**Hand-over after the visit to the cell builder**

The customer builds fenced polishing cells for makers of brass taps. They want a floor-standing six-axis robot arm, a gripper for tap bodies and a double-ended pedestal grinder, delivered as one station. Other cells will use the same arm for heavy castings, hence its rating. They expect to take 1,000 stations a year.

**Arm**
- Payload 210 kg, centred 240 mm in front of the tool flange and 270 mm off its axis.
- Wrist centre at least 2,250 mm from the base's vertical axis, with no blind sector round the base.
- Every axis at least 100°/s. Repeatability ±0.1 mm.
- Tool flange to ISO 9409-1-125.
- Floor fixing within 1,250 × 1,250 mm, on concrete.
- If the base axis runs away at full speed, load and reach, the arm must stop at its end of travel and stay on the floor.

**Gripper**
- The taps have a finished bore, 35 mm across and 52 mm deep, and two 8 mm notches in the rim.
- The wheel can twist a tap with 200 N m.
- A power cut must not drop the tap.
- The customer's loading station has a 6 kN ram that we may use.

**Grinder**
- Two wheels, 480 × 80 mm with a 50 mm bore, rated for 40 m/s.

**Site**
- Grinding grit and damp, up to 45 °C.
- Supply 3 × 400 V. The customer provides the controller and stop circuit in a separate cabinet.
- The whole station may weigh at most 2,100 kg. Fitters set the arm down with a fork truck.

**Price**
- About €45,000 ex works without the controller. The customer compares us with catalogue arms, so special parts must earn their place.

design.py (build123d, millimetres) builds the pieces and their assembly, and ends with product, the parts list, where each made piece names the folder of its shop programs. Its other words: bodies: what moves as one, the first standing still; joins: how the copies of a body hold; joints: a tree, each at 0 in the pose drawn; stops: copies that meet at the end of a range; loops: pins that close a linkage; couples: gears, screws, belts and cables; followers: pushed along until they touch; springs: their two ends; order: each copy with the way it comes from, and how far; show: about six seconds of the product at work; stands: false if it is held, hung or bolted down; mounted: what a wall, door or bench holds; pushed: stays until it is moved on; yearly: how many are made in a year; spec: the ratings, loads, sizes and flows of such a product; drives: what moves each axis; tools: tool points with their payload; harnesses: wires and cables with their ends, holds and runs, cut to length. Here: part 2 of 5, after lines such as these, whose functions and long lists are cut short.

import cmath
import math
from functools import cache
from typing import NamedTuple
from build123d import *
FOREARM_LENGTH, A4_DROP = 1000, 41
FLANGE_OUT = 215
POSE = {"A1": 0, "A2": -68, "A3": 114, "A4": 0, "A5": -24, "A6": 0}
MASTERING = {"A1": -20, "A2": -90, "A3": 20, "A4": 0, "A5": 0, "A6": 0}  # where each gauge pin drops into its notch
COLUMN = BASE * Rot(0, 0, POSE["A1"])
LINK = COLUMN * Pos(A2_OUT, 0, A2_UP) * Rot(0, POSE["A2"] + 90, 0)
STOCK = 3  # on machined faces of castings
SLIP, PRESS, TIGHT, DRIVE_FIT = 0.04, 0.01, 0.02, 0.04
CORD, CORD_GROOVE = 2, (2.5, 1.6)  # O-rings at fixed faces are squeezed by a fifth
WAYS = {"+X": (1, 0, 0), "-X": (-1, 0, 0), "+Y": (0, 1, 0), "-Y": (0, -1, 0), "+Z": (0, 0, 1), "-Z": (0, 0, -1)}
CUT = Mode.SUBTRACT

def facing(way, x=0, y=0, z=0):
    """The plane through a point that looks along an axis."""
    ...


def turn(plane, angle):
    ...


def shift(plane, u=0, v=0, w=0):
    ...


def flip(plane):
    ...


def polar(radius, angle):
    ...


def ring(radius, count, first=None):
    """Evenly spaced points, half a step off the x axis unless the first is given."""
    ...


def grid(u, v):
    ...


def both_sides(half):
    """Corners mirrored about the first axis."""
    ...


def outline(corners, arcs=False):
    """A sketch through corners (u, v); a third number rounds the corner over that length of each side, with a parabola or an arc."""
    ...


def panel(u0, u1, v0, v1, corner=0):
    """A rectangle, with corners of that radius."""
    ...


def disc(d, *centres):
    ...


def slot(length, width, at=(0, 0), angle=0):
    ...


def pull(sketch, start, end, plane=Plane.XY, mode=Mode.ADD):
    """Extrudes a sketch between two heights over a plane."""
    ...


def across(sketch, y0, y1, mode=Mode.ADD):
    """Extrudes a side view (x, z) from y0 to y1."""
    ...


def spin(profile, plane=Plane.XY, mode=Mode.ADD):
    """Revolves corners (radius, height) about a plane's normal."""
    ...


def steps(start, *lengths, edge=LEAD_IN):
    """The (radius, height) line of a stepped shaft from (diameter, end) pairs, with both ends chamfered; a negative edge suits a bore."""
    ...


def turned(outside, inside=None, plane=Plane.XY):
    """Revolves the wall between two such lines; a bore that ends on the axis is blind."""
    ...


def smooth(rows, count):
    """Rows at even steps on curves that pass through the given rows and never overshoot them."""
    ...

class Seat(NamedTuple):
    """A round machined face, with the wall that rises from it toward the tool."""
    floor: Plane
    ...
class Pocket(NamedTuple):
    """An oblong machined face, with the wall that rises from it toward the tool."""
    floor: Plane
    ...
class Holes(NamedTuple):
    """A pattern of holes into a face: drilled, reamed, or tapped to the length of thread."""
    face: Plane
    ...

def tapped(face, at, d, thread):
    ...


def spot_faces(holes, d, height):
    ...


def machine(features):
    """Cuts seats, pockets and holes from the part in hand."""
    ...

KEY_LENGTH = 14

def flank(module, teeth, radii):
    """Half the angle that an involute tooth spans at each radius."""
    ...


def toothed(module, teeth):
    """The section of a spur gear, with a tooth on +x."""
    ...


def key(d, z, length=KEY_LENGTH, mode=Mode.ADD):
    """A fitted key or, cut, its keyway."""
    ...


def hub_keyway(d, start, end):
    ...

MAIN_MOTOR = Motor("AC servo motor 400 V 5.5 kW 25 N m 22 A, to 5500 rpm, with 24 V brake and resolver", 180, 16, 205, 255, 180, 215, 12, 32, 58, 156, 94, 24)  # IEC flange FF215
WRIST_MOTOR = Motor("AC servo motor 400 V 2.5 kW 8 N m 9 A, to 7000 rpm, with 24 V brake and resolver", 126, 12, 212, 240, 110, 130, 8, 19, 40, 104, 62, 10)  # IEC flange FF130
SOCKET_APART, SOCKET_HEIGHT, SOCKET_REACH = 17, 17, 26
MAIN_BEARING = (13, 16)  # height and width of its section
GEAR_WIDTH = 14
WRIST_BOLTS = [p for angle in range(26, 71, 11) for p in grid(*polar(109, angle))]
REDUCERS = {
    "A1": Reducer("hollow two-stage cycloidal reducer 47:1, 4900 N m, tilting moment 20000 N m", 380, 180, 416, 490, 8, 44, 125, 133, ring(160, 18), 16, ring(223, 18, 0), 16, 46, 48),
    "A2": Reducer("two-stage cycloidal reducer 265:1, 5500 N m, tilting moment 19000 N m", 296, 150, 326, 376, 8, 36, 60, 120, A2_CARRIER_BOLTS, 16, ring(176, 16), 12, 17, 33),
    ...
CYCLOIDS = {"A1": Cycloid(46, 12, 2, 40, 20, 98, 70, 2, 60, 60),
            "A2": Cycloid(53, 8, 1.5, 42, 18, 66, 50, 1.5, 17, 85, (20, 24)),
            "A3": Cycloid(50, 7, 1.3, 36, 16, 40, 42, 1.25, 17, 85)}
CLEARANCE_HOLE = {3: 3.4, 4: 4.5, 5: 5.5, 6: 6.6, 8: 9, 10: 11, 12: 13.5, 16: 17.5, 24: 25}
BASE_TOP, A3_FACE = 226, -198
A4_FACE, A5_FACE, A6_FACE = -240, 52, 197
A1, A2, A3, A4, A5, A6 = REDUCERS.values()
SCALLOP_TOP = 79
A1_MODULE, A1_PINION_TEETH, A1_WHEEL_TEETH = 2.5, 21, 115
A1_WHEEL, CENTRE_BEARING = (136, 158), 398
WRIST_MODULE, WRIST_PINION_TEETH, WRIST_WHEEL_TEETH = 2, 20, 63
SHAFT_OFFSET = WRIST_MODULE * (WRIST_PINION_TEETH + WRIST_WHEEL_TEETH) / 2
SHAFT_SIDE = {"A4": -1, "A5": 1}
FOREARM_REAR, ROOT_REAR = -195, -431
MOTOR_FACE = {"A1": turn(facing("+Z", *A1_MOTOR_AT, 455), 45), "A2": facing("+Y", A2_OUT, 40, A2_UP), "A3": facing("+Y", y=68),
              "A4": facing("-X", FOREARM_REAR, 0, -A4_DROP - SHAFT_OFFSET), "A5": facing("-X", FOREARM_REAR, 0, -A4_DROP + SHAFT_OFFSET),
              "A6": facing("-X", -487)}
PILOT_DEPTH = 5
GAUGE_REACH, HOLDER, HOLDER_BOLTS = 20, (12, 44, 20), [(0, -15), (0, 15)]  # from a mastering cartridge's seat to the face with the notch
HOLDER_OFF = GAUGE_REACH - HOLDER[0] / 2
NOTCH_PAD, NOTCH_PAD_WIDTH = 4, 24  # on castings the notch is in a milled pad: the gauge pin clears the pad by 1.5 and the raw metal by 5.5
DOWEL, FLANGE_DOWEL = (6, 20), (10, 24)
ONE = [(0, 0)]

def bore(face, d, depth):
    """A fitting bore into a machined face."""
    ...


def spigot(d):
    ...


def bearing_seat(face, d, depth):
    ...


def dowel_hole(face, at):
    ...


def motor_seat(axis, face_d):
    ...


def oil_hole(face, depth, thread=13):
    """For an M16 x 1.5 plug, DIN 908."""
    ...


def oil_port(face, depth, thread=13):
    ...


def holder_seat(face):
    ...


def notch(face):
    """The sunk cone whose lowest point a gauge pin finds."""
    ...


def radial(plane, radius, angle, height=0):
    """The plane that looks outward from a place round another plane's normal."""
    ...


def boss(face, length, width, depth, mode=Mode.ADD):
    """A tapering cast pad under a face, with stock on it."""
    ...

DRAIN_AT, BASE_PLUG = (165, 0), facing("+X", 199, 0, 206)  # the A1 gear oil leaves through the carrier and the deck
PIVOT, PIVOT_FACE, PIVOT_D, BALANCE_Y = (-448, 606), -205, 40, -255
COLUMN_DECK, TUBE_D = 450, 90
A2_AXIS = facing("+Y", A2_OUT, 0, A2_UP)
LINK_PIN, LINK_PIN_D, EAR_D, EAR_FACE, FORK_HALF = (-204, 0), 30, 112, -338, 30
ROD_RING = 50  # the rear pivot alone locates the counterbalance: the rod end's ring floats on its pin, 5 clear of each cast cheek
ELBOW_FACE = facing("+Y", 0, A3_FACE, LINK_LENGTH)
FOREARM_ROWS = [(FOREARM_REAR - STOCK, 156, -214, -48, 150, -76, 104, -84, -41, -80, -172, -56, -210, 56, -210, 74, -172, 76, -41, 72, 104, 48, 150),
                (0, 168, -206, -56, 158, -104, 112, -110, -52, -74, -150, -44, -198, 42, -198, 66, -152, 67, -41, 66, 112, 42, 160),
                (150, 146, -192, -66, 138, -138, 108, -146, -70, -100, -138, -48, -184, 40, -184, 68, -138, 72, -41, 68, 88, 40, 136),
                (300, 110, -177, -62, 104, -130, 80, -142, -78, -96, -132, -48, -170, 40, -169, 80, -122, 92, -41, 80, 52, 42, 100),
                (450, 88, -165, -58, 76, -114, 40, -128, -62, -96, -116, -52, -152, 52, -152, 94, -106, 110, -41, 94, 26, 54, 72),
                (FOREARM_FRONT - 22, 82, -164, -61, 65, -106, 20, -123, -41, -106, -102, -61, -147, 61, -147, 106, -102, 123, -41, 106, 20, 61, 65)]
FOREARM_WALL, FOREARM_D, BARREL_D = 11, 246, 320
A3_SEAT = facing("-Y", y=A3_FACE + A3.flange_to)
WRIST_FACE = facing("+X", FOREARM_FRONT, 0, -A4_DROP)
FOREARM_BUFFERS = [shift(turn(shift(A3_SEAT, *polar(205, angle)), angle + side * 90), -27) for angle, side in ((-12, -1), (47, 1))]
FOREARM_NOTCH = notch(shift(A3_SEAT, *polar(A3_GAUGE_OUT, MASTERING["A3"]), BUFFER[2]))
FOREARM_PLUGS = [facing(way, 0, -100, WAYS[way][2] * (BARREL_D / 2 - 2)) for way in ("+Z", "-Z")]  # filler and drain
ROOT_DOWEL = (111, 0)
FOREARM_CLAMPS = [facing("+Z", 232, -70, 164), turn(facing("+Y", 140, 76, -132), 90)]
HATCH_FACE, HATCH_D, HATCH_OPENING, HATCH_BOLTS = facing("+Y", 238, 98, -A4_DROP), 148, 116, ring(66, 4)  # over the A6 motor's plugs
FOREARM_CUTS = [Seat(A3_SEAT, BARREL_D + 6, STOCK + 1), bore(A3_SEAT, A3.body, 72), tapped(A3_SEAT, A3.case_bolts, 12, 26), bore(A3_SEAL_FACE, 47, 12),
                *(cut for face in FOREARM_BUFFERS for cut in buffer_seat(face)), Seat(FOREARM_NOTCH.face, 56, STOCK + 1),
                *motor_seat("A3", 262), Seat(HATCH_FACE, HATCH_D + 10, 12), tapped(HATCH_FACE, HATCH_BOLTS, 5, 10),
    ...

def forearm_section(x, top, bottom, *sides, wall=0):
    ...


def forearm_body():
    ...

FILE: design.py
@cache
def forearm_room():
    """For the wrist shafts, the A6 motor and the A3 reducer"""
    rows = [(FOREARM_REAR + 24, *FOREARM_ROWS[0][1:]), *FOREARM_ROWS[1:]]
    with BuildPart() as room:
        loft([forearm_section(*row, wall=FOREARM_WALL) for row in smooth(rows, 12)])
        spin([(0, 0), (0, -34), (99, -34), (135, -75), (135, 0)], WRIST_FACE, CUT)
        pull(disc(A4.body - 6) + disc(44, (0, SHAFT_OFFSET), (0, -SHAFT_OFFSET)), -60, 40, WRIST_FACE)
        spin([(0, 10), (158, 10), (158, -40), (142, -88, 12), (0, -88)], A3_SEAT, CUT)
        for face in FOREARM_BUFFERS:
            pull(disc(24), -30, 0, face, CUT)
        pull(disc(30, *MAIN_MOTOR.bolts), -38, 0, MOTOR_FACE["A3"], CUT)
        spin([(0, 40), (A3.body / 2 - STOCK, 40), (A3.body / 2 - STOCK, -72 + STOCK), (19, -72 + STOCK), (19, -100), (0, -100)], A3_SEAT)
        pull(disc(150), -40, 40, MOTOR_FACE["A3"])
        pull(disc(HATCH_OPENING), -55, 30, HATCH_FACE)
        pull(slot(150, 40, (0, 30), 90), -80, -26, FOREARM_CLAMPS[0])
        for axis in SHAFT_SIDE:
            pull(disc(84), -40, 40, MOTOR_FACE[axis])
    return room.part


def make_forearm():
    with BuildPart() as arm:
        add(forearm_body())
        add(forearm_room(), mode=CUT)
        machine([*FOREARM_CUTS, FOREARM_NOTCH])
    return arm.part


# ---------------------------------------------------------------- wrist housings; x runs from the wrist centre
ROOT_FRONT, ROOT_FLOOR = A4_FACE - A4.flange_to, -390
ROOT_FACE, ROOT_INSIDE = facing("+X", ROOT_FRONT), facing("+X", ROOT_FLOOR)
KEEPER, KEEPER_BOLTS = 4, grid(17, 50)  # each keeper forks round a pinion, over the outer rings of its bearings and of the A5 shaft's
ROOT_PLUGS = [facing("+Y", -368, 118), facing("-Z", -362, 0, -118)]  # filler and drain
PINION_SEAL, A6_SEAL, TAIL_BEARING = ROOT_FLOOR - 38, -413, -425
ROOT_CUTS = [Seat(ROOT_FACE, 256, STOCK + 1), bore(ROOT_FACE, A4.body, 29), tapped(ROOT_FACE, A4.case_bolts, 10, 21),
             Holes(ROOT_FACE, WRIST_BOLTS, 11, ROOT_FRONT - ROOT_REAR + 1),
             Seat(ROOT_INSIDE, 166, STOCK + 1), tapped(ROOT_INSIDE, KEEPER_BOLTS, 5, 14), bearing_seat(ROOT_INSIDE, 47, 12),
             Seat(facing("+X", A6_SEAL), 30, 12), Holes(facing("+X", A6_SEAL), ONE, 24, 16),
             *(cut for side in (-1, 1) for face, seal in [(shift(ROOT_INSIDE, 0, side * SHAFT_OFFSET), facing("+X", PINION_SEAL, 0, side * SHAFT_OFFSET))]
               for cut in (Seat(face, 46, STOCK + 1), bearing_seat(face, 42, 24), Seat(seal.offset(7), 35, 8), Seat(seal, 30, 8), Holes(seal, ONE, 21, 12))),
             Seat(facing("-X", ROOT_REAR), 260, 12, spigot=spigot(A4.body)), dowel_hole(facing("-X", ROOT_REAR), ROOT_DOWEL), *motor_seat("A6", 190),
             Seat(facing("-X", TAIL_BEARING), 46, STOCK + 1), bearing_seat(facing("-X", TAIL_BEARING), 32, 9),
             *oil_port(ROOT_PLUGS[0], 30), *oil_port(ROOT_PLUGS[1], 20, 17)]


@cache
def root_body():
    with BuildPart() as body:
        spin([(0, ROOT_REAR - 5), (FOREARM_D / 2, ROOT_REAR - 5), (120, -349), (118.5, -347), (117.5, ROOT_FRONT + STOCK), (0, ROOT_FRONT + STOCK)], facing("+X"))
        loft([plane.location * panel(-half, half, -half, half, 14) for plane, half in ((facing("-X", ROOT_REAR), 61), (MOTOR_FACE["A6"].offset(STOCK), 59))])
    return body.part


@cache
def root_room():
    """The gear room, and the bell for the A6 coupling"""
    with BuildPart() as room:
        spin([(0, ROOT_FRONT + 10), (97.5, ROOT_FRONT + 10), (96, ROOT_FRONT - 26), (93, ROOT_FRONT - 26), (91, ROOT_FLOOR + 3, 6), (0, ROOT_FLOOR + 3)], facing("+X"))
        for side in (-1, 1):
            spin([(0, ROOT_FRONT + 10), (27, ROOT_FRONT + 10), (24, ROOT_FLOOR + 3), (0, ROOT_FLOOR + 3)], facing("+X", z=side * SHAFT_OFFSET))
            pull(slot(92, 42, (side * 60, 0), 90), -406, ROOT_FLOOR + 10, Plane.YZ)
        spin([(0, TAIL_BEARING - STOCK), (44, TAIL_BEARING - STOCK, 8), (48, -495), (0, -495)], facing("+X"))
    return room.part


def make_wrist_root():
    with BuildPart() as root:
        add(root_body())
        add(root_room(), mode=CUT)
        machine(ROOT_CUTS)
    return root.part


NECK_FLANGE, HEAD_D, HEAD_SIDE, CARTRIDGE_D = 24, 120, -58, 50
NECK_LINE = [(0, A4_FACE - STOCK), (99, A4_FACE - STOCK), (95, A4_FACE + NECK_FLANGE + 1, 4), (63, A4_FACE + NECK_FLANGE + 3, 5), (49, -105, 50), (49, -20), (0, -20)]
HEAD_LINE = [(0, HEAD_SIDE - STOCK), (50, HEAD_SIDE - STOCK), (HEAD_D / 2, -44, 8), (HEAD_D / 2, 25, 6), (80, 29, 4), (80, A5_FACE + STOCK), (0, A5_FACE + STOCK)]
NECK_BEARING = -74
NECK_PLUGS = [facing(way, -182, 0, WAYS[way][2] * 56) for way in ("+Z", "-Z")]  # filler and drain
NECK_PAD, CHEEK_TIP, A4_GAUGE_AT, NECK_RIM = facing("-Y", -156, -61), 106, A4_FACE + 12, 97 + NOTCH_PAD
NECK_GAUGE = turn(facing("-Y", -CHEEK_TIP - HOLDER_OFF, NECK_PAD.origin.Y), 180)
NECK_NOTCH = notch(facing("-Z", A4_GAUGE_AT, 0, -NECK_RIM))
A4_CARRIER_HOLES = Holes(facing("-X", A4_FACE), A4.carrier_bolts, 11, NECK_FLANGE + 1)
NECK_CUTS = [Seat(facing("-X", A4_FACE), 210, STOCK + 1), bore(facing("-X", A4_FACE), A4.pilot, 7), A4_CARRIER_HOLES,
             Seat(facing("+Y", y=A5_FACE), 170, STOCK + 1), bore(facing("+Y", y=A5_FACE), A5.pilot, 7), tapped(facing("+Y", y=A5_FACE), A5.carrier_bolts, 10, 16),
             Holes(facing("+Y", y=A5_FACE), [(u, v) for u, v in A5.carrier_bolts if u > -HEAD_D / 3], 8.5, 30),  # clear of the neck, they go through the flange
             Seat(facing("-Y", y=HEAD_SIDE), 124, STOCK + 1), bore(facing("-Y", y=HEAD_SIDE), CARTRIDGE_D - DRIVE_FIT, 30),
             Pocket(NECK_PAD, 102, 56, STOCK + 2), holder_seat(NECK_GAUGE), *(cut for face in NECK_PLUGS for cut in oil_port(face, 20, 17)), Seat(NECK_NOTCH.face, 32, STOCK + 1),
             Seat(facing("+X", 30), 50, 55, mouth=55), Seat(facing("+X", NECK_BEARING), 47 - PRESS, 22, mouth=22), Seat(facing("+X", A4_FACE + NECK_FLANGE), 210, 6, spigot=134)]


@cache
def neck_body():
    with BuildPart() as body:
        spin(NECK_LINE, facing("+X"))
        spin(HEAD_LINE, facing("+Y"))
        boss(turn(NECK_NOTCH.face, 90), NOTCH_PAD_WIDTH, 14, NOTCH_PAD + 4)
        loft([NECK_PAD.offset(z).location * outline(both_sides([(46 + grow, 0), (44 + grow, 24 + grow, 6), (-42 - grow, 24 + grow, 10), (-46 - grow, 0)])) for z, grow in ((STOCK, 0), (-22, 3))])
    return body.part


@cache
def neck_room():
    """For the two shafts and their mitre gears"""
    with BuildPart() as room:
        spin([(0, A4_FACE - 40), (46, A4_FACE - 40), (46, -205, 10), (38, -110, 20), (36, NECK_BEARING - 8, 8), (19, NECK_BEARING - 6), (19, NECK_BEARING + 13), (30, NECK_BEARING + 16),
              (40, -45), (43, -40), (43, 0), (0, 0)], facing("+X"))
        spin([(0, A5_FACE + 40), (45, A5_FACE + 40), (45, -44, 10), (0, -44)], facing("+Y"))
    return room.part


def make_wrist_neck():
    with BuildPart() as neck:
        add(neck_body())
        add(neck_room(), mode=CUT)
        machine([*NECK_CUTS, NECK_NOTCH])
    return neck.part


CROSS_MODULE, CROSS_TEETH = 2, 25  # with an idler between them they run at 15 m/s at most
IDLER_AT = CROSS_MODULE * CROSS_TEETH
CROSS_APART, CARTRIDGE_BOLTS = 2 * IDLER_AT, ring(32, 4)
CHEEK_INSIDE, CHEEK_FLOOR, CHEEK_FACE = -62, -86, -122
OVAL = both_sides([(-90, 0, 40), (-86, 44, 40), (-36, 90, 40), (28, 90, 40), (90, 70, 40), (150, 62, 40), (167, 24, 40)])
OVAL_BOLTS = both_sides([(-62, 38), (4, 73), (78, 59), (147, 38)])
OVAL_FACE, OVAL_GRIP = facing("-Y", y=CHEEK_FACE), 10
OVAL_DOME = [(0, 1), (10, 0.985), (19, 0.93), (26, 0.8), (30, 0.6)]  # height, share of the outline
OVAL_MIDDLE, OVAL_BOSS = 36, [(0, 20), (32, 20), (28, 33, 4), (0, 33)]  # the boss lies over the front cross shaft
OVAL_PLUGS = [shift(OVAL_FACE, -62, 0, 20), shift(OVAL_FACE, -14, 0, 29.5)]  # filler and drain
NOSE_FACE, CHEEK_LEFT = facing("+X", A6_FACE - A6.flange_to), facing("+Y", y=A5_FACE + A5.flange_from)
NOSE_LINE = [(0, 56), (64, 56), (70, 108, 16), (103, 148, 10), (103, A6_FACE - A6.flange_to + STOCK), (0, A6_FACE - A6.flange_to + STOCK)]
NECK_SWEEP = [(-150, -190), (213, -190), (65, -2), (65, 2), (213, 190), (-150, 190)]
A5_BUFFER = (40, 12, 8)  # diameter, height, stud
SWING_BUFFERS = [radial(facing("-Y", 113.5, 0, side * 52), 0, side * 141) for side in (-1, 1)]  # the neck meets them
SWING_HOLES = [notch(facing("-X", -CHEEK_TIP, NECK_PAD.origin.Y - HOLDER[2] / 2)), *(tapped(face, ONE, A5_BUFFER[2], 12) for face in SWING_BUFFERS)]
CARTRIDGE_SEAT = facing("-Y", CROSS_APART, CHEEK_FLOOR)
SWING_CUTS = [Seat(CHEEK_LEFT, 250, STOCK + 1), bore(CHEEK_LEFT, A5.body, 40), tapped(CHEEK_LEFT, A5.case_bolts, 8, 18),
              Seat(shift(OVAL_FACE, OVAL_MIDDLE), 290, STOCK + 1), tapped(OVAL_FACE, OVAL_BOLTS, 6, 12), Pocket(turn(facing("-Y", -CHEEK_TIP - 11, CHEEK_INSIDE + STOCK), 90), 56, 22, 30),
              *(Seat(facing("-Y", x, CHEEK_FLOOR), d, STOCK + 1) for x, d in ((0, 84), (CROSS_APART, 84), (IDLER_AT, 30))), Holes(facing("-Y", IDLER_AT, CHEEK_FLOOR), ONE, 12, 18.5, reamed=True),
              bearing_seat(facing("-Y", y=CHEEK_FLOOR), 72, 12), Seat(facing("-Y", y=CHEEK_INSIDE + 1), 65, 14),
              bore(CARTRIDGE_SEAT, CARTRIDGE_D, 80), tapped(CARTRIDGE_SEAT, CARTRIDGE_BOLTS, 5, 11),
              Holes(CARTRIDGE_SEAT.offset(2), [(33, -34), (33, 34)], 10, 30),  # they let the oil through to the A6 reducer
              Seat(NOSE_FACE, 216, STOCK + 1), bore(NOSE_FACE, A6.body, 33), Seat(facing("+X", CROSS_APART), 50, 36), Holes(NOSE_FACE, A6.case_bolts, 8, 17, 14)]
OVAL_CUTS = [Seat(flip(shift(OVAL_FACE, OVAL_MIDDLE)), 290, STOCK + 1), Holes(flip(OVAL_FACE), OVAL_BOLTS, 6.6, OVAL_GRIP + 1),
             *spot_faces(Holes(OVAL_FACE.offset(OVAL_GRIP), OVAL_BOLTS, 6.6, 0), 13, 24), *(cut for face in OVAL_PLUGS for cut in (Seat(face, 24, 14), oil_hole(face, 20.5)))]


def oval(share):
    return outline([(OVAL_MIDDLE + (x - OVAL_MIDDLE) * share, z * share, back) for x, z, back in OVAL])


@cache
def swing_body():
    with BuildPart() as body:
        spin(NOSE_LINE, facing("+X"))
        across(outline(NECK_SWEEP), CHEEK_INSIDE, 58, CUT)
        across(disc(168), 18, 58, CUT)
        across(oval(1), CHEEK_FACE - STOCK, CHEEK_INSIDE)
        across(outline(both_sides([(-CHEEK_TIP - STOCK, NOTCH_PAD_WIDTH / 2 - 2, 2), (-84, 24)])), CHEEK_INSIDE - 20, CHEEK_INSIDE)
        spin([(0, 58), (120, 58, 8), (120, CHEEK_LEFT.origin.Y + STOCK), (0, CHEEK_LEFT.origin.Y + STOCK)], facing("+Y"))
        loft([Plane.YZ.offset(x).location * outline([(58, -half, 4), (out, -half + 2, 24), (out, half - 2, 24), (58, half, 4)])
              for x, half, out in ((30, 114, 95), (100, 98, 94), (160, 70, 72))])
        for face in SWING_BUFFERS:
            pull(disc(A5_BUFFER[0] + 4), 0, A5_BUFFER[1], face, CUT)
    return body.part


@cache
def swing_room():
    """For the A5 and A6 reducers and the spur gears"""
    with BuildPart() as room:
        across(disc(A5.body - 2 * STOCK), 54, 130)
        across(disc(108, (0, 0), (CROSS_APART, 0)) + disc(76, (IDLER_AT, 0)), CHEEK_FACE - 30, CHEEK_FLOOR - 2)
        across(slot(44, 22, (OVAL_PLUGS[0].origin.X + 12, 0)), CHEEK_FACE - 30, CHEEK_FLOOR - 2)  # from the filler into the gear room
        across(disc(58), CHEEK_FLOOR - 5, CHEEK_INSIDE + 1)
        across(disc(CARTRIDGE_D - 8, (CROSS_APART, 0)), CHEEK_FLOOR - 5, -10)
        spin([(0, -64), (22, -64), (22, -30), (A6.body / 2 - STOCK, -30), (A6.body / 2 - STOCK, 30), (0, 30)], NOSE_FACE)
        pull(slot(64, 30, (48, 0), 90), -62, -20, NOSE_FACE)
    return room.part


def make_swing_housing():
    with BuildPart() as housing:
        add(swing_body())
        add(swing_room(), mode=CUT)
        machine(SWING_CUTS + SWING_HOLES)
    return housing.part


@cache
def oval_body():
    with BuildPart() as body:
        loft([OVAL_FACE.offset(z).location * oval(share) for z, share in [(-STOCK, 1.003), *OVAL_DOME[1:]]])
        spin(OVAL_BOSS, shift(OVAL_FACE, CROSS_APART))
    return body.part


def oval_room():
    with BuildPart() as room:
        loft([shift(OVAL_FACE, 44, 0, z).location * slot(length, width) for z, length, width in ((-16, 195, 109), (20, 150, 70))])
    return room.part


def make_oval_cover():
    with BuildPart() as cover:
        add(oval_body())
        add(oval_room(), mode=CUT)
        machine(OVAL_CUTS)
    return cover.part


# ---------------------------------------------------------------- bought motors
def hexagon(flats):
    return outline(ring(flats / math.sqrt(3), 6, 0))


@cache
def make_sleeve(inside, outside, length, start=0):
    """Rings of bearings, seals, washers and spacers."""
    with BuildPart() as sleeve:
        turned(steps(start, (outside, start + length), edge=0), steps(start, (inside, start + length), edge=0))
    return sleeve.part


def motor_insides(motor):
    """Bore, outside, length and start of each ring inside a motor."""
    journal, rear = motor.shaft + 3 + SLIP, motor.body - 14
    return {"stator": (motor.rotor + 1.4, motor.stator, 112, 26), "brake": (journal + 1, motor.stator, 40, rear - 40),
            "bearing": (journal, 2.2 * motor.shaft, 14, 0), "resolver": (journal + 1, 2.2 * motor.shaft, 18, motor.body + 3)}


def make_motor_housing(motor):
    half, cap = motor.square / 2, 0.33 * motor.square
    with BuildPart() as housing:
        pull(panel(-half, half, -half, half, 8), 0, motor.body)
        pull(disc(4.2 * motor.screw, *ring(motor.bolt_circle / 2 + motor.screw, 4)), motor.flange, motor.body, mode=CUT)
        for seam in (motor.flange + 14, 0.58 * motor.body, 0.86 * motor.body):
            pull(panel(-half - 1, half + 1, -half - 1, half + 1) - panel(1 - half, half - 1, 1 - half, half - 1), seam, seam + 1.5, mode=CUT)
        pull(outline([(u, v, cap / 2) for u, v in grid(cap, cap)]), motor.body, motor.length)
        chamfer(housing.edges().group_by(Axis.Z)[-1], 4)
        turned(steps(1 - PILOT_DEPTH, (spigot(motor.pilot), 2)))
        spin([(0, -5), *steps(-5, (motor.shaft + 4, 0), (2.2 * motor.shaft, 18), (motor.stator, motor.body - 14), (2.2 * motor.shaft, motor.length - 4), edge=0), (0, motor.length - 4)], mode=CUT)
        pull(disc(CLEARANCE_HOLE[motor.screw], *motor.bolts), -1, motor.flange, mode=CUT)
    return housing.part


def make_motor_rotor(motor):
    with BuildPart() as rotor:
        turned(steps(-motor.shaft_length, (motor.shaft, 0), (motor.shaft + 3, 14.1), (motor.shaft + 10, 28), (motor.rotor, 136), (motor.shaft + 10, motor.body - 54.1), (motor.shaft + 3, motor.body + 21)))
        key(motor.shaft, -motor.shaft_length / 2 - 2, motor.shaft_length - 22)
        if motor is MAIN_MOTOR:
            pull(disc(8), -motor.shaft_length, 24 - motor.shaft_length, mode=CUT)
    return rotor.part


def make_motor_socket():
    """Angled M23 socket that swivels on its foot; its mouth looks along x."""
    with BuildPart() as socket:
        pull(disc(26), 0, SOCKET_HEIGHT + 4)
        turned(steps(-14, (27, SOCKET_REACH)), plane=facing("+X", z=SOCKET_HEIGHT))
    return socket.part


# ---------------------------------------------------------------- bought reducers
CASE_ANGLE = {"A1": POSE["A1"], "A2": -90 - POSE["A2"], "A3": POSE["A3"] - 90, "A4": POSE["A4"], "A5": POSE["A5"], "A6": POSE["A6"]}


def bearing_size(axis):
    """Bore and width of a reducer's main bearings."""
    height, width = CYCLOIDS[axis].bearing if axis in CYCLOIDS else MAIN_BEARING
    return REDUCERS[axis].carrier + 8 - 2 * height, width


def bearing_heights(axis):
    stage = CYCLOIDS.get(axis)
    return (stage.plate - stage.bearing[1], stage.hold_from) if stage else (16, REDUCERS[axis].length - 20)


def make_main_bearing(axis):
    """Angular-contact ball bearing between carrier and case."""
    journal, width = bearing_size(axis)
    return make_sleeve(journal + SLIP, REDUCERS[axis].carrier + 8, width - 0.2, 0.1)


def make_output_seal(axis):
    unit = REDUCERS[axis]
    return make_sleeve(unit.carrier - 1, unit.carrier + 8, 7, unit.case_from + 1)


# Radius and height of the O-rings. That of the A1 carrier grips the cable tube; the A4 case, which has no room for one, and the oval cover lie on flange sealant.
CORD_SUNK = CORD_GROOVE[1] / 2
CASE_RINGS = {axis: (unit.body / 2 + 3.5, unit.flange_to - CORD_SUNK) for axis, unit in REDUCERS.items() if unit is not A4}
CARRIER_RINGS = {"A1": (CYCLOIDS["A1"].bore / 2 + CORD_SUNK, 14), "A5": (74, CORD_SUNK), **{axis: (REDUCERS[axis].pilot / 2 + 4, CORD_SUNK) for axis in ("A2", "A3", "A4")}}
DRAIN_RING = (9, CORD_SUNK)
# Lugs on two cases hold their mastering cartridges over the rims of the neck and the tool flange
FLANGE_D, A6_GAUGE_AT = 160, -10
CASE_GAUGES = {"A4": radial(Plane.XY, NECK_RIM + GAUGE_REACH, 90, A4_FACE - A4_GAUGE_AT), "A6": radial(Plane.XY, FLANGE_D / 2 + GAUGE_REACH, 0, A6_FACE - FLANGE_OUT - A6_GAUGE_AT)}


def cord_groove(radius, height, in_bore=False, at=(0, 0)):
    wide, high = CORD_GROOVE[::-1] if in_bore else CORD_GROOVE
    spin([(radius + u, height + v) for u, v in grid(wide / 2, high / 2)], facing("+Z", *at), CUT)


def make_face_ring(radius, height):
    with BuildPart() as seal:
        with Locations((0, 0, height)):
            Torus(radius, CORD / 2)
    return seal.part


def make_reducer_case(axis):
    unit, stage = REDUCERS[axis], CYCLOIDS.get(axis)
    lengths = [(spigot(unit.body), unit.flange_from), (unit.flange, unit.flange_to), (spigot(unit.body), unit.length)]
    with BuildPart() as case:
        turned(steps(unit.case_from, *lengths[:2 + (unit.length > unit.flange_to)]), steps(unit.case_from, (unit.carrier + 8, unit.length), edge=0))
        if stage:
            pin_circle = unit.carrier / 2 - 5
            pull(disc(unit.carrier + 10) - disc(2 * pin_circle + 1), stage.plate + 0.2, stage.hold_from - 0.2)
            pull(disc(stage.pin_d, *ring(pin_circle, stage.pins, -CASE_ANGLE[axis])), stage.plate + 0.2, stage.hold_from - 0.2)
        pull(disc(CLEARANCE_HOLE[unit.case_screw], *unit.case_bolts, *(WRIST_BOLTS if unit is A4 else [])), 0, unit.length, mode=CUT)
        if axis in CASE_RINGS:
            cord_groove(*CASE_RINGS[axis])
        if unit is A1:
            pull(Sketch([slot(62, 32, polar(240, angle), angle) for angle in range(10, 360, 20)]), unit.flange_from, SCALLOP_TOP, mode=CUT)
            machine([notch(radial(Plane.XY, unit.flange / 2, A1_GAUGE_ANGLE - MASTERING["A1"], BASE_GAUGE.origin.Z + HOLDER[2] / 2 - BASE_TOP))])
        if unit is A3:  # in line with the forearm's oil ports
            across(disc(14, (0, FOREARM_PLUGS[0].origin.Y - A3_FACE)), -unit.flange, unit.flange, CUT)
        if unit is A6:
            pull(disc(15, *unit.case_bolts), 0, unit.flange_from + 8, mode=CUT)
        if axis in CASE_GAUGES:
            pull(panel(-9, 9, -9, unit.flange_from + 4 - CASE_GAUGES[axis].origin.Z, 3) - disc(10), -15, 0, CASE_GAUGES[axis])
    return case.part


def posts(stage):
    return ring(stage.crank_radius + 10, 3, 60)


def make_reducer_carrier(axis):
    unit, stage = REDUCERS[axis], CYCLOIDS.get(axis)
    (first, second), (journal, width) = bearing_heights(axis), bearing_size(axis)
    front = [(spigot(unit.pilot), 0), (unit.carrier, first), (journal, first + width)]
    with BuildPart() as carrier:
        if stage:
            turned(steps(-5, *front))
            turned(steps(second, (journal, second + width), (unit.carrier, stage.gear_from - 2)))
            pull(disc(stage.crank - 6, *posts(stage)), stage.plate, stage.hold_from)
            pull(disc(stage.bore), -5, unit.length, mode=CUT)
            pull(disc(stage.crank - 16 + SLIP, *ring(stage.crank_radius, 3, 0)), stage.plate - 20, unit.length, mode=CUT)
        else:
            turned(steps(-5, *front, (unit.carrier + 4, second), (journal, second + width), (unit.carrier, unit.length)))
            spin([(0, INPUT_ROOM[axis][0]), *steps(*INPUT_ROOM[axis], edge=0), (0, unit.length)], mode=CUT)
        if unit is A5:
            pull(disc(11, *unit.carrier_bolts), 0, unit.length, mode=CUT)
        else:
            pull(disc(unit.carrier_screw, *unit.carrier_bolts), 0, 2 * unit.carrier_screw, mode=CUT)
        if unit is A6:
            pull(disc(DOWEL[0], CARRIER_DOWEL), 0, DOWEL[1] / 2, mode=CUT)
        if unit is A1:
            pull(disc(6, *TUBE_BOLTS), -5, 9, mode=CUT)
            pull(disc(10, DRAIN_AT), 0, stage.plate, mode=CUT)
            pull(disc(7), 0, 30, facing("+X", *DRAIN_AT, first - 4), CUT)
            cord_groove(*DRAIN_RING, at=DRAIN_AT)
        if axis in CARRIER_RINGS:
            cord_groove(*CARRIER_RINGS[axis], in_bore=unit is A1)
    return carrier.part


def make_cycloid_disc(axis, side):
    """One lobe fewer than the ring has pins; side says which way its eccentrics stand."""
    unit, stage = REDUCERS[axis], CYCLOIDS[axis]
    count, rim = 8 * (stage.pins - 1), []
    for k in range(count):
        pin, throw = cmath.rect(unit.carrier / 2 - 5, 2 * math.pi * k / count), cmath.rect(side * stage.throw, 2 * math.pi * k * stage.pins / count)
        normal = pin - stage.pins * throw
        spot = pin - throw - (stage.pin_d / 2 + 0.15) * normal / abs(normal)
        rim.append(Vector(spot.real, spot.imag))
    lobes = Face(Wire([Edge.make_three_point_arc(rim[k - 1], rim[k], rim[k + 1]) for k in range(0, count, 2)]))
    start = stage.plate + 0.2 + (side < 0) * (stage.disc + 0.2)
    with BuildPart() as wheel:
        pull(lobes, start, start + stage.disc)
        for d, centres in ((stage.bore + 6, ONE), (stage.crank + SLIP, ring(stage.crank_radius, 3, 0)), (stage.crank, posts(stage))):
            pull(disc(d, *centres), start, start + stage.disc, mode=CUT)
    return wheel.part


def make_crank(axis):
    stage = CYCLOIDS[axis]
    middle = stage.plate + stage.disc + 0.3
    with BuildPart() as crank:
        pull(disc(stage.crank - 16), stage.plate - 19.9, stage.gear_from)
        pull(disc(stage.crank, (stage.throw, 0)), stage.plate + 0.1, middle)
        pull(disc(stage.crank, (-stage.throw, 0)), middle, stage.hold_from - 0.1)
        pull(toothed(stage.module, stage.crank_teeth), stage.gear_from, stage.gear_from + GEAR_WIDTH)
    return crank.part


def make_centre_gear():
    stage = CYCLOIDS["A1"]
    with BuildPart() as gear:
        pull(disc(110), stage.gear_from - 1.9, A1_WHEEL[0])
        pull(Rot(0, 0, 180 / stage.sun_teeth) * toothed(stage.module, stage.sun_teeth), stage.gear_from, stage.gear_from + GEAR_WIDTH)
        pull(toothed(A1_MODULE, A1_WHEEL_TEETH), *A1_WHEEL)
        turned(steps(A1_WHEEL[1] - 1, (118, CENTRE_BEARING - BASE_TOP), (110 + PRESS, CENTRE_BEARING - BASE_TOP + 16)))
        pull(disc(TUBE_D + 2), 0, COLUMN_DECK, mode=CUT)
    return gear.part


# The wrist reducers have one central crank; their discs are drawn as part of the carrier
INPUT_ROOM = {"A4": (-5, (44.04, 35.9), (60, 60.1), (44.04, 95)), "A5": (-5, (70, 12), (40.04, 23.9), (56, 44.1), (40.04, 62)), "A6": (8, (30.04, 23.9), (46, 44.1), (30.04, 60))}
INPUT_SHAFT = {"A4": (6, (44, 36), (58, 60), (44, 104), (42 + TIGHT, 122)), "A5": (-7.5, (25 + PRESS, 10), (40, 24), (54, 44), (40, 60)), "A6": (10, (30, 24), (44, 44), (30, 63), (15 + PRESS, 80))}
INPUT_KEY = {"A4": (42, 113), "A5": (25, 1.5), "A6": (15, 71)}


def make_input_crank(axis):
    start, *lengths = INPUT_SHAFT[axis]
    with BuildPart() as crank:
        turned(steps(start, *lengths), steps(start, (32, lengths[-1][1]), edge=0) if axis == "A4" else None)
        key(*INPUT_KEY[axis])
    return crank.part


# ---------------------------------------------------------------- pinions, shafts and gears
REDUCER_FACE = {"A1": facing("+Z", z=BASE_TOP), "A2": flip(A2_AXIS), "A3": ELBOW_FACE,
                "A4": facing("-X", A4_FACE), "A5": facing("+Y", y=A5_FACE), "A6": facing("-X", A6_FACE - FLANGE_OUT)}


class Pinion(NamedTuple):
    """Heights run from the motor's flange toward the reducer."""
    module: float
    teeth: int
    shank: tuple
    teeth_from: float
    end: float
    screw: int
    cones: dict  # by the height of a shoulder: its length and drop; the seal's lip rides up one onto its track


PINION_FROM = 4
PINION_RING = (8.2, 14, 1)  # DIN 7603 A, under the screw's head: it keeps the gear oil out of the pinion's bore
PINIONS = {"A1": Pinion(A1_MODULE, A1_PINION_TEETH, ((60, 30), (45, 71)), 71, 95, 55, {30: (6, 2)}),
           "A2": Pinion(1.5, 17, ((60, 64), (30, 136), (21, 155)), 155, 172, 130, {64: (6, 2)}),
           "A3": Pinion(1.25, 17, ((50, 64), (25, 146), (18, 153)), 153, 169, 130, {64: (5, 5), 146: (5, 1.8)})}


def pinion_lines(axis):
    pinion = PINIONS[axis]
    line = steps(PINION_FROM, *pinion.shank, (pinion.module * (pinion.teeth + 2), pinion.end))
    for d, z in pinion.shank:
        if z in pinion.cones:
            (length, drop), k = pinion.cones[z], line.index((d / 2, z))
            line[k:k + 1] = [(d / 2, z - length), (d / 2 - drop, z)]
    return line, steps(PINION_FROM, (MAIN_MOTOR.shaft, MAIN_MOTOR.shaft_length), (9, pinion.end), edge=-0.5)


def hob(module, teeth, start, end):
    """The flanks are ground to ISO 1328 grade 6 after hardening, for 15 m/s. The shop has no tooth grinder: it leaves stock on them, and a gear shop grinds them."""
    pull(disc(module * (teeth + 3)) - toothed(module, teeth), start, end, mode=CUT)


def make_input_pinion(axis):
    pinion = PINIONS[axis]
    with BuildPart() as part:
        turned(*pinion_lines(axis))
        hob(pinion.module, pinion.teeth, pinion.teeth_from, pinion.end)
        hub_keyway(MAIN_MOTOR.shaft, PINION_FROM, 50)
    return part.part


class Shaft(NamedTuple):
    outside: list
    keys: list
    inside: list = None
    grooves: list = []  # for circlips DIN 471: diameter, from, to


PINION_TAIL, COUPLING_HUB, SHAFT_GAP = -466, 27, 6
# The A4 and A5 drive shafts are tubes with a stub welded into each end, straightened and balanced; they would whirl at 10900 rpm, and turn at 6900 at most
MOTOR_TIP = FOREARM_REAR + WRIST_MOTOR.shaft_length - FOREARM_LENGTH
DRIVE_SHAFT, DRIVE_TUBE, STUB = (MOTOR_TIP + SHAFT_GAP, PINION_TAIL - SHAFT_GAP), (32, 26, 27), (32, 50)  # ends; outside, bore and seat; shoulder and length
WHEEL_AT = {"A4": -362, "A5": -384}
WHEEL_WIDTH = 18
PINION_NUT = ROOT_FLOOR - 30  # it clamps the inner rings of a matched pair, back to back, to their light preload
PINION_THREAD = (PINION_NUT - 0.5, PINION_NUT + 5.5)
A6_SEAL_TRACK = (A6_SEAL - 4, A6_SEAL + 11)  # hardened, as DIN 3760 asks under a lip
PILOT_BEARING = -43  # in the A5 mitre gear; its shoulder takes the A6 mitre's thrust, and the tail bearing holds the shaft the other way
SHAFTS = {"stub": Shaft(steps(0, (19 - PRESS, COUPLING_HUB + 1), (DRIVE_TUBE[0], STUB[0]), (DRIVE_TUBE[2] - SLIP, STUB[1])), [(19, 13)]),
          "A5": Shaft(steps(-402, (25 + PRESS, -366), (30, NECK_BEARING), (25 + PRESS, -45)), [(25, -377), (25, -53.5)], steps(-402, (16, -45), edge=0)),
          "A6": Shaft(steps(-445, (15 + PRESS, -17)), [(15, -436), (15, -26)], grooves=[(14.3, z - 1.1, z) for z in (TAIL_BEARING, PILOT_BEARING)]),
          "cross": Shaft(steps(17, (15 + PRESS, 112)), [(15, 26), (15, 101)]),
          "idler": Shaft(steps(69, (12 + DRIVE_FIT, -CHEEK_FLOOR), (16, 95), (12 + PRESS, 116)), [], grooves=[(11.5, 113, 114.1)]),
          **{f"{axis} pinion": Shaft(steps(PINION_TAIL, (18 - PRESS, PINION_THREAD[0]), (20, PINION_THREAD[1]), (18.4, PINION_THREAD[1] + 3), (20 + PRESS, ROOT_FLOOR), (26, start - 1),
                                           (WRIST_MODULE * (WRIST_PINION_TEETH + 2), start + WHEEL_WIDTH + 1)), [(18, PINION_TAIL + 13)]) for axis, start in WHEEL_AT.items()}}


def make_shaft(name):
    shaft = SHAFTS[name]
    with BuildPart() as part:
        turned(shaft.outside, shaft.inside)
        for d, z in shaft.keys:
            key(d, z, mode=CUT)
        for d, *ends in shaft.grooves:
            pull(disc(d + 4) - disc(d), *ends, mode=CUT)
        if "pinion" in name:
            hob(WRIST_MODULE, WRIST_PINION_TEETH, WHEEL_AT[name[:2]] - 1, shaft.outside[-1][1])
    return part.part


class Wheel(NamedTuple):
    module: float
    teeth: int
    bore: int
    hub: float
    start: float
    teeth_from: float
    end: float

    @property
    def lines(self):
        hub = [(self.hub, self.teeth_from)] if self.hub else []
        return steps(self.start, *hub, (self.module * (self.teeth + 2), self.end)), steps(self.start, (self.bore - TIGHT, self.end), edge=-0.5)


WHEELS = {"A4": Wheel(WRIST_MODULE, WRIST_WHEEL_TEETH, 42, 0, WHEEL_AT["A4"], WHEEL_AT["A4"], WHEEL_AT["A4"] + WHEEL_WIDTH),
          "A5": Wheel(WRIST_MODULE, WRIST_WHEEL_TEETH, 25, 34, ROOT_FLOOR, WHEEL_AT["A5"], WHEEL_AT["A5"] + WHEEL_WIDTH),
          "cross": Wheel(CROSS_MODULE, CROSS_TEETH, 15, 24, 89, 96, 112)}

def make_wheel(name):
    wheel = WHEELS[name]
    with BuildPart() as part:
        turned(*wheel.lines)
        hob(wheel.module, wheel.teeth, wheel.teeth_from, wheel.end)
        hub_keyway(wheel.bore, wheel.start, wheel.end)
    return part.part


IDLER = (steps(95, (CROSS_MODULE * (CROSS_TEETH + 2), 113)), steps(95, (28 - PRESS, 103), (24, 105), (28 - PRESS, 113), edge=-0.5))


def make_idler_gear():
    with BuildPart() as part:
        turned(*IDLER)
        hob(CROSS_MODULE, CROSS_TEETH, IDLER[0][0][1], IDLER[0][-1][1])
    return part.part


class Mitre(NamedTuple):
    """Heights run from the apex of the pitch cone."""
    module: float
    teeth: int
    bore: int
    toe: float
    back: float


SMALL_MITRE, LARGE_MITRE = Mitre(2, 22, 15, 17, 34), Mitre(2.5, 30, 25, 30, 62)


def make_mitre_gear(gear):
    heel, tooth = gear.module * gear.teeth / 2, gear.module * math.sqrt(2)
    side = flank(gear.module, gear.teeth * math.sqrt(2), [heel * math.sqrt(2) + k * gear.module for k in (-1.25, -0.5, 0.2, 1)])
    rays = [cmath.rect(r / (2 * math.sqrt(2) * heel - r), 2 * math.pi * k / gear.teeth + half * math.sqrt(2))
            for k in range(gear.teeth) for r, half in [(r, -h) for r, h in side] + side[::-1]]
    hub, seat = gear.bore / 2 + 4, (gear.bore - TIGHT) / 2
    with BuildPart() as part:
        loft([Pos(0, 0, z) * outline([(ray.real * z, ray.imag * z) for ray in rays]) for z in (gear.toe - 6, gear.back + 1)], ruled=True)
        spin([(seat, gear.toe), (gear.toe - tooth, gear.toe), (gear.toe + 2, gear.toe - tooth - 2), (heel + tooth, heel - tooth), (heel - tooth, heel + tooth),
              (1.4 * hub, heel + tooth), (hub, gear.back), (seat, gear.back)], mode=Mode.INTERSECT)
        if gear is LARGE_MITRE:
            pull(disc(32 - PRESS / 2), gear.toe, -PILOT_BEARING, mode=CUT)
        hub_keyway(gear.bore, gear.toe, gear.back)
    return part.part


# Front bore, gap between the shafts, front end and set screws, from the tip of the 19 mm shaft; a hub without a screw floats on its key
COUPLINGS = {"Coupling": (19, SHAFT_GAP, SHAFT_GAP + COUPLING_HUB, [25]), "Pinion coupling": (18, SHAFT_GAP, SHAFT_GAP + COUPLING_HUB, [-19, 25]), "A6 coupling": (15, 2, 19, [-19])}
# A drive shaft has no bearings and hangs in one mesh at each end: its stubs carry the crowned hubs, and motor and pinion a rigid hub that is one with the sleeve.
# The A6 coupling joins two shafts that have bearings, with two crowned hubs in a loose sleeve
COUPLING_KINDS = {**dict.fromkeys(("Coupling", "Pinion coupling"), "single-engagement (flex-rigid)"), "A6 coupling": "double-engagement"}
SET_SCREWS = {"Coupling": 8, "Piston": 12}  # lengths; M5


def make_coupling(name):
    """Its hubs and toothed sleeve are drawn as one"""
    front, gap, end, set_screws = COUPLINGS[name]
    with BuildPart() as coupling:
        turned(steps(-COUPLING_HUB, (34, -12), (36, gap + 12), (34, end)), steps(-COUPLING_HUB, (19 + TIGHT, 0), (25, gap), (front + TIGHT, end), edge=-0.5))
        hub_keyway(19, -COUPLING_HUB, 0)
        hub_keyway(front, gap, end)
        for z in set_screws:
            pull(disc(5), 0, 20, facing("-X", z=z), CUT)
    return coupling.part


@cache
def make_key(width):
    with BuildPart() as part:
        pull(slot(KEY_LENGTH, width), 0, width)
    return part.part


# ---------------------------------------------------------------- counterbalance; z runs from the rear pivot along the rod
# Each accumulator is precharged to 165 bar at 20 C; with the link arm upright, 0.1 litre of oil in the two then brings them to 175 bar.
# The stroke adds 0.33 litre: 220 bar at rest, 257 after a fast reach, and 298 after one at 55 C, which is three quarters of the bursting disc's 400.
BORE_D, ROD_D, CYLINDER_D = 56, 36, 72  # 1445 mm2: 25 kN at 175 bar
ROD_CHROME = 0.02
ROD_GROUND = ROD_D - SLIP - 2 * ROD_CHROME  # the chrome brings the rod to f7, which its seals and guide rings ask
TOP_PRESSURE = 300
CYLINDER = (41, 398)
EYE_D, EYE_WIDTH, EYE_BEARING = 140, 80, (PIVOT_D, 68, 38)
# Nothing is welded: the tube is screwed into the eye until its end seats, with thread lock, and the manifold is pushed over it on two O-rings
EYE_FACE, EYE_THREAD, EYE_RELIEF = 68, (68, 2), CYLINDER[0] + 5
MANIFOLD, MANIFOLD_AT, MANIFOLD_BORE, COLLAR_D, COLLAR_FROM = (276, 46, 44), 340, 71, 98, 294
ACCUMULATOR_OUT = 102
GLAND_THREAD, ROD_THREAD = (64, 2), (24, 2)
PIN_SPOT = (COLUMN.inverse() * LINK * Pos(LINK_PIN[0], BALANCE_Y, LINK_PIN[1])).position - Vector(PIVOT[0], BALANCE_Y, PIVOT[1])
BALANCE = COLUMN * Plane((PIVOT[0], BALANCE_Y, PIVOT[1]), x_dir=(0, 1, 0), z_dir=PIN_SPOT).location
ROD = BALANCE * Pos(0, 0, PIN_SPOT.length)
PISTON, GLAND = (-528, -496), (346, CYLINDER[1] + 14)
ROD_SHOULDER, ROD_SPIGOT, ROD_BALL, ROD_END_D = -70, (28, PISTON[1] - 12), 47, 44
# The bellows' folds open to the whole stroke, and an ear clamp squeezes each cuff by a fifth
FOLDS, FOLD_DEPTH, CUFF, CLAMP_BAND = 20, 9, (3, 12), (0.6, 7)  # cuff and band: thickness, width
CUFF_CLAMPS = {"Rear bellows clamp": CYLINDER_D + 1.6 * CUFF[0], "Front bellows clamp": ROD_END_D + 1.6 * CUFF[0]}  # bores, closed
GLAND_SEAT, GUIDE_PLAY = 60, 0.4  # the ports open into the gland's wider seat, so that no seal is pushed over them; only guide rings and seals touch bore and rod
# Diameter, from, to
PISTON_GUIDES, PISTON_GROOVE = [(BORE_D - 3, PISTON[0] + z, PISTON[0] + z + 6.2) for z in (2.5, 23.3)], (BORE_D - 10, PISTON[0] + 12, PISTON[0] + 20)
ROD_GUIDES, ROD_GROOVE, WIPER_GROOVE = [(ROD_D + 3, z, z + 10) for z in (350, 368)], (ROD_D + 8, 384, 391), (ROD_D + 8, 404, 409)
SPIGOT_GROOVE, GLAND_GROOVE = (ROD_SPIGOT[0] - 2 * CORD_GROOVE[1], PISTON[1] - 8, PISTON[1] - 5), (GLAND_SEAT - 4.8, 354, 358)
PISTON_LOCK = facing("+X", PISTON_GUIDES[0][0] / 2, 0, sum(PISTON_GUIDES[0][1:]) / 2)  # a set screw under the rear guide ring locks the piston, once it is tightened to 250 N m
EYE_SIDE = facing("-X", -EYE_WIDTH / 2)
BREATHER = facing("-Y", 0, -55, 32)  # under the eye, for the room behind the piston
EYE_SOCKET = [(0, CYLINDER[0]), *steps(CYLINDER[0], (EYE_THREAD[0] + 1, EYE_RELIEF), (EYE_THREAD[0], EYE_FACE), edge=0)]
EYE_CUTS = [Seat(EYE_SIDE.offset(-EYE_WIDTH - 0.5), 60, EYE_WIDTH + 1), bearing_seat(EYE_SIDE, EYE_BEARING[1], (EYE_WIDTH + EYE_BEARING[2]) / 2),
            Seat(BREATHER, 22, 14), Holes(BREATHER, ONE, 10, 13, 10, pitch=1), Holes(BREATHER, ONE, 4, 31)]
EYE_VENT = Holes(facing("+Z", 0, -25, CYLINDER[0]), ONE, 4, CYLINDER[0] - BREATHER.origin.Z)
EYE_GROOVE = Seat(facing("-X", -EYE_BEARING[2] / 2), 71, 2.65)  # DIN 472 68 x 2.5
MANIFOLD_BACK = facing("-Z", z=MANIFOLD_AT - MANIFOLD[2] / 2)
GAUGE_PORTS = [facing("-X", -MANIFOLD[1] / 2, y, MANIFOLD_AT) for y in (76, -76)]
GALLERY_PORTS = [facing(way, 0, WAYS[way][1] * MANIFOLD[0] / 2, MANIFOLD_AT) for way in ("+Y", "-Y")]
COLLAR_BACK, COLLAR_LENGTH = facing("-Z", z=COLLAR_FROM), MANIFOLD_AT + MANIFOLD[2] / 2 - COLLAR_FROM
MANIFOLD_GROOVES = [Seat(facing("-Z", z=MANIFOLD_AT + side * 15 + 2), MANIFOLD_BORE + 4.7, 4) for side in (-1, 1)]
COLLAR_GROOVE = (MANIFOLD_BORE - 2, COLLAR_FROM + 8, COLLAR_FROM + 16.5)  # in the tube, for the collar's two set screws
COLLAR_SCREW, COLLAR_LOCKS = 16, [radial(Plane.XY, COLLAR_D / 2 - 1, angle, sum(COLLAR_GROOVE[1:]) / 2) for angle in (0, 180)]
PORT_SEALS, PORT_SEAL = {12: (12.7, 18), 16: (16.7, 24), 18: (18.7, 26)}, 1.5  # bonded seals by thread; thickness
MANIFOLD_CUTS = [bore(COLLAR_BACK, MANIFOLD_BORE, COLLAR_LENGTH + 0.5), *(tapped(face, ONE, 8, 16) for face in COLLAR_LOCKS),
                 *(cut for face in GALLERY_PORTS for cut in (oil_hole(face, 18), Holes(face, ONE, 10, MANIFOLD[0] / 2 - 33))),
                 Holes(MANIFOLD_BACK, [(0, ACCUMULATOR_OUT), (0, -ACCUMULATOR_OUT)], 18, 22, 14, pitch=1.5),
                 *(Holes(face, ONE, 12, MANIFOLD[1] / 2, 13, pitch=1.5) for face in GAUGE_PORTS)]
CYLINDER_PORTS = [Holes(face.offset(CYLINDER_D / 2 - MANIFOLD[0] / 2), ONE, 8, 12) for face in GALLERY_PORTS]


def eye_outline(face=EYE_FACE):
    with BuildSketch() as sketch:
        Circle(EYE_D / 2)
        add(panel(-42, 42, 0, EYE_D))
        add(panel(-EYE_D, EYE_D, face, 2 * EYE_D), mode=CUT)
        fillet(sketch.vertices().filter_by_position(Axis.Y, 50, 60), 12)
    return sketch.face()


def make_cylinder_eye():
    with BuildPart() as eye:
        pull(eye_outline(), -EYE_WIDTH / 2, EYE_WIDTH / 2, Plane.YZ)
        spin([*EYE_SOCKET, (0, EYE_FACE)], mode=CUT)
        machine([*EYE_CUTS, EYE_GROOVE, EYE_VENT])
    return eye.part


def manifold_outline():
    with BuildSketch() as sketch:
        RectangleRounded(MANIFOLD[1], MANIFOLD[0], 8)
        Circle(COLLAR_D / 2)
        fillet(sketch.vertices().filter_by(lambda v: 10 < abs(v.Y) < COLLAR_D / 2), 16)
    return sketch.face()


def make_manifold():
    thick = MANIFOLD[2]
    with BuildPart() as block:
        pull(manifold_outline(), MANIFOLD_AT - thick / 2, MANIFOLD_AT + thick / 2)
        pull(disc(COLLAR_D - 2), COLLAR_FROM, MANIFOLD_AT)
        machine(MANIFOLD_CUTS + MANIFOLD_GROOVES)
    return block.part


def make_accumulator():
    with BuildPart() as vessel:
        spin([(4, -14), (9, -14), (9, 0), (17, 0), (17, 32), (46, 46, 40), (63, 84, 40), (63, 140, 40), (46, 180, 40), (15, 194), (15, 206, 3), (0, 206),
              (0, 184), (39, 171, 40), (53, 137, 40), (53, 87, 40), (39, 55, 40), (4, 43)])
        pull(hexagon(41) - disc(20), 0, 16)
    return vessel.part


def make_rod_end():
    with BuildPart() as end:
        pull(disc(76) - disc(LINK_PIN_D + 9), -15, 15, Plane.YZ)
        turned(steps(ROD_SHOULDER, (ROD_END_D, -28)))
        pull(disc(ROD_THREAD[0]), ROD_SHOULDER, ROD_SHOULDER + 34, mode=CUT)
        Sphere(ROD_BALL / 2 + SLIP, rotation=(0, 90, 0), mode=CUT)
    return end.part


def make_rod_end_ring():
    with BuildPart() as ball:
        Sphere(ROD_BALL / 2)
        Cylinder(LINK_PIN_D / 2 + 3, ROD_RING)
        Hole(LINK_PIN_D / 2)
    return ball.part


def make_bellows():
    """Its cuffs are stretched over the gland and the rod end, by 1 on the diameter."""
    (start, end), (wall, cuff), flanks = (GLAND[1] + 2, PIN_SPOT.length + ROD_SHOULDER - 2), CUFF, 2 * FOLDS
    rear, front = CYLINDER_D / 2 - 0.5, ROD_END_D / 2 - 0.5
    line = [(rear, start - cuff), *((rear + (front - rear) * k / flanks + FOLD_DEPTH * (k % 2), start + (end - start) * k / flanks) for k in range(flanks + 1)), (front, end + cuff)]
    with BuildPart() as bellows:
        turned([(r + wall, z) for r, z in line], line)
    return bellows.part


def make_cuff_clamp(name):
    """Drawn closed, with its pinched ear on -y."""
    inside, (band, width) = CUFF_CLAMPS[name], CLAMP_BAND
    with BuildPart() as clamp:
        pull(disc(inside + 2 * band) + panel(-4, 4, -inside / 2 - 3.5, 0, 1.2), -width / 2, width / 2)
        pull(disc(inside) + panel(band - 4, 4 - band, -inside / 2 - 3.5 + band, -inside / 2 - band, 0.6), -width / 2, width / 2, mode=CUT)
    return clamp.part


def make_fitting(thread, length, flats, height, *top):
    """A screw-in part: thread, hexagon, and (diameter, height) steps above it."""
    with BuildPart() as fitting:
        pull(disc(thread), -length, 0)
        pull(hexagon(flats), 0, height)
        if top:
            turned(steps(height - 1, *top))
    return fitting.part


def make_pressure_gauge():
    with BuildPart() as gauge:
        add(make_fitting(12, 12, 19, 10, (48, 30), (52, 36)))
        pull(disc(45), 34, 36, mode=CUT)
    return gauge.part


def make_u_cup(inside, outside, width):
    """Drawn free, with its lips toward +z."""
    a, b = inside / 2, outside / 2
    with BuildPart() as seal:
        spin([(a + 0.1, 0), (b - 0.1, 0), (b + 0.45, width - 0.8), (b - 0.9, width), ((a + b) / 2, 0.6 * width), (a + 0.9, width), (a - 0.45, width - 0.8)])
    return seal.part


def make_guide_ring(inside, outside, width):
    with BuildPart() as strip:
        pull(disc(outside) - disc(inside) - panel(-outside, 0, -1, 1), 0, width)
    return strip.part


def make_mastering_cartridge():
    """Its sprung pin stands clear until a probe is screwed on in place of the cap."""
    with BuildPart() as cartridge:
        add(make_fitting(10, 11, 14, 6, (13, 20)))
        spin([(0, 1.5 - GAUGE_REACH), (2, 3.5 - GAUGE_REACH), (2, 0), (0, 0)])
    return cartridge.part


HOLDER_FACE = facing("+X", HOLDER[0] / 2, 0, HOLDER[2] / 2)
HOLDER_CUTS = [tapped(HOLDER_FACE, ONE, 10, HOLDER[0] + 3), Holes(Plane.XY.offset(HOLDER[2]), HOLDER_BOLTS, 5.5, HOLDER[2] + 1)]


def make_gauge_holder():
    with BuildPart() as holder:
        Box(*HOLDER, align=(Align.CENTER, Align.CENTER, Align.MIN))
        machine(HOLDER_CUTS)
    return holder.part


def make_oil_plug():
    with BuildPart() as plug:
        turned(steps(-10, (16, 0), (21, 3)))
        pull(hexagon(8), -4, 3, mode=CUT)
    return plug.part


# ---------------------------------------------------------------- plain turned pieces
class Round(NamedTuple):
    outside: list
    inside: list = None
    cuts: list = []


def seal_cone(d, end, drop, way=1):
    """Two points of a rising line: the 15 degree cone that leads a seal onto a diameter, at its upper end or, with way -1, its lower."""
    return [(d / 2, round(end - way * drop / math.tan(math.radians(15)), 1)), (d / 2 - drop, end)][::way]


TUBE_BOLTS, TUBE_FROM = ring(56, 4), BASE_TOP - 11
TOOL_HOLES = ring(62.5, 12, 90)  # ISO 9409-1-125-11-M10, with its 80 H7 bore: the first is the dowel's
TOOL_BOLTS, ADAPTER_LENGTH, BEAM_BOLTS = TOOL_HOLES[1::2], 97, grid(32, 18)
FLANGE_BACK = A6_FACE - FLANGE_OUT
BEAM, MANDREL_Y, MANDREL_LENGTH = (ADAPTER_LENGTH, 196, -318, 170, 76), -252, 160  # x from and to, y from and to, height
CARRIER_DOWEL = (46, 0)
# Two pins with square heads stand in the notches of the tap's rim and carry the wheel's 200 N m. A spring pulls the slotted sleeve up the cone with 4.4 kN, which grips the bore and draws the tap down with 1.7 kN.
# The ram of the cell's loading station frees it by pushing the button in, so that no hose runs along the arm and a power cut drops nothing.
MANDREL_FOOT, MANDREL_BOLTS, MANDREL_DOWEL = (62, 24), ring(23, 4), (-23, 0)
TAP_BORE, TAP_DEPTH, DRIVE_PIN = 35, 52, (8, 9, 14)  # the pin's width, the end of its round shank and that of its square head
CONE, CONE_D, CONE_ANGLE, SLEEVE = (MANDREL_LENGTH + 12, MANDREL_LENGTH + 34), 30, 8, (MANDREL_LENGTH + 15, MANDREL_LENGTH + 36)
DRAW_D, DRAW_THREAD, DRAW_STROKE, DRAW_CAP, BUTTON = 12, 10, 2, 12, (30, 68)
DRAW_SPRING = (12.5, 25, 60)  # bore, outside, fitted length; its coils are drawn as a sleeve
BUTTON_FACE = -MANDREL_FOOT[1] - DRAW_STROKE
DRIVE_PINS = [radial(Plane.XY, TAP_BORE / 2 - 9, angle, MANDREL_LENGTH + 5.5) for angle in (90, 270)]
CONE_LINE = [(round(CONE_D / 2 - (z - CONE[0]) * math.tan(math.radians(CONE_ANGLE)), 2), z) for z in (*CONE, *SLEEVE)]
WHEEL, WHEEL_FROM, SPINDLE_D = (480, 80), 362, 50
WHEEL_FLANGE, BLOTTER = (180, 140, 16), 0.5  # outside, recess and thickness: over a third of the wheel, and bearing only on its outer ring
FLANGE_FROM, CAP_FROM = WHEEL_FROM - BLOTTER - WHEEL_FLANGE[2], WHEEL_FROM + WHEEL[1] + BLOTTER + WHEEL_FLANGE[2]
SUNK_HEAD = 11.2  # ISO 10642 M5
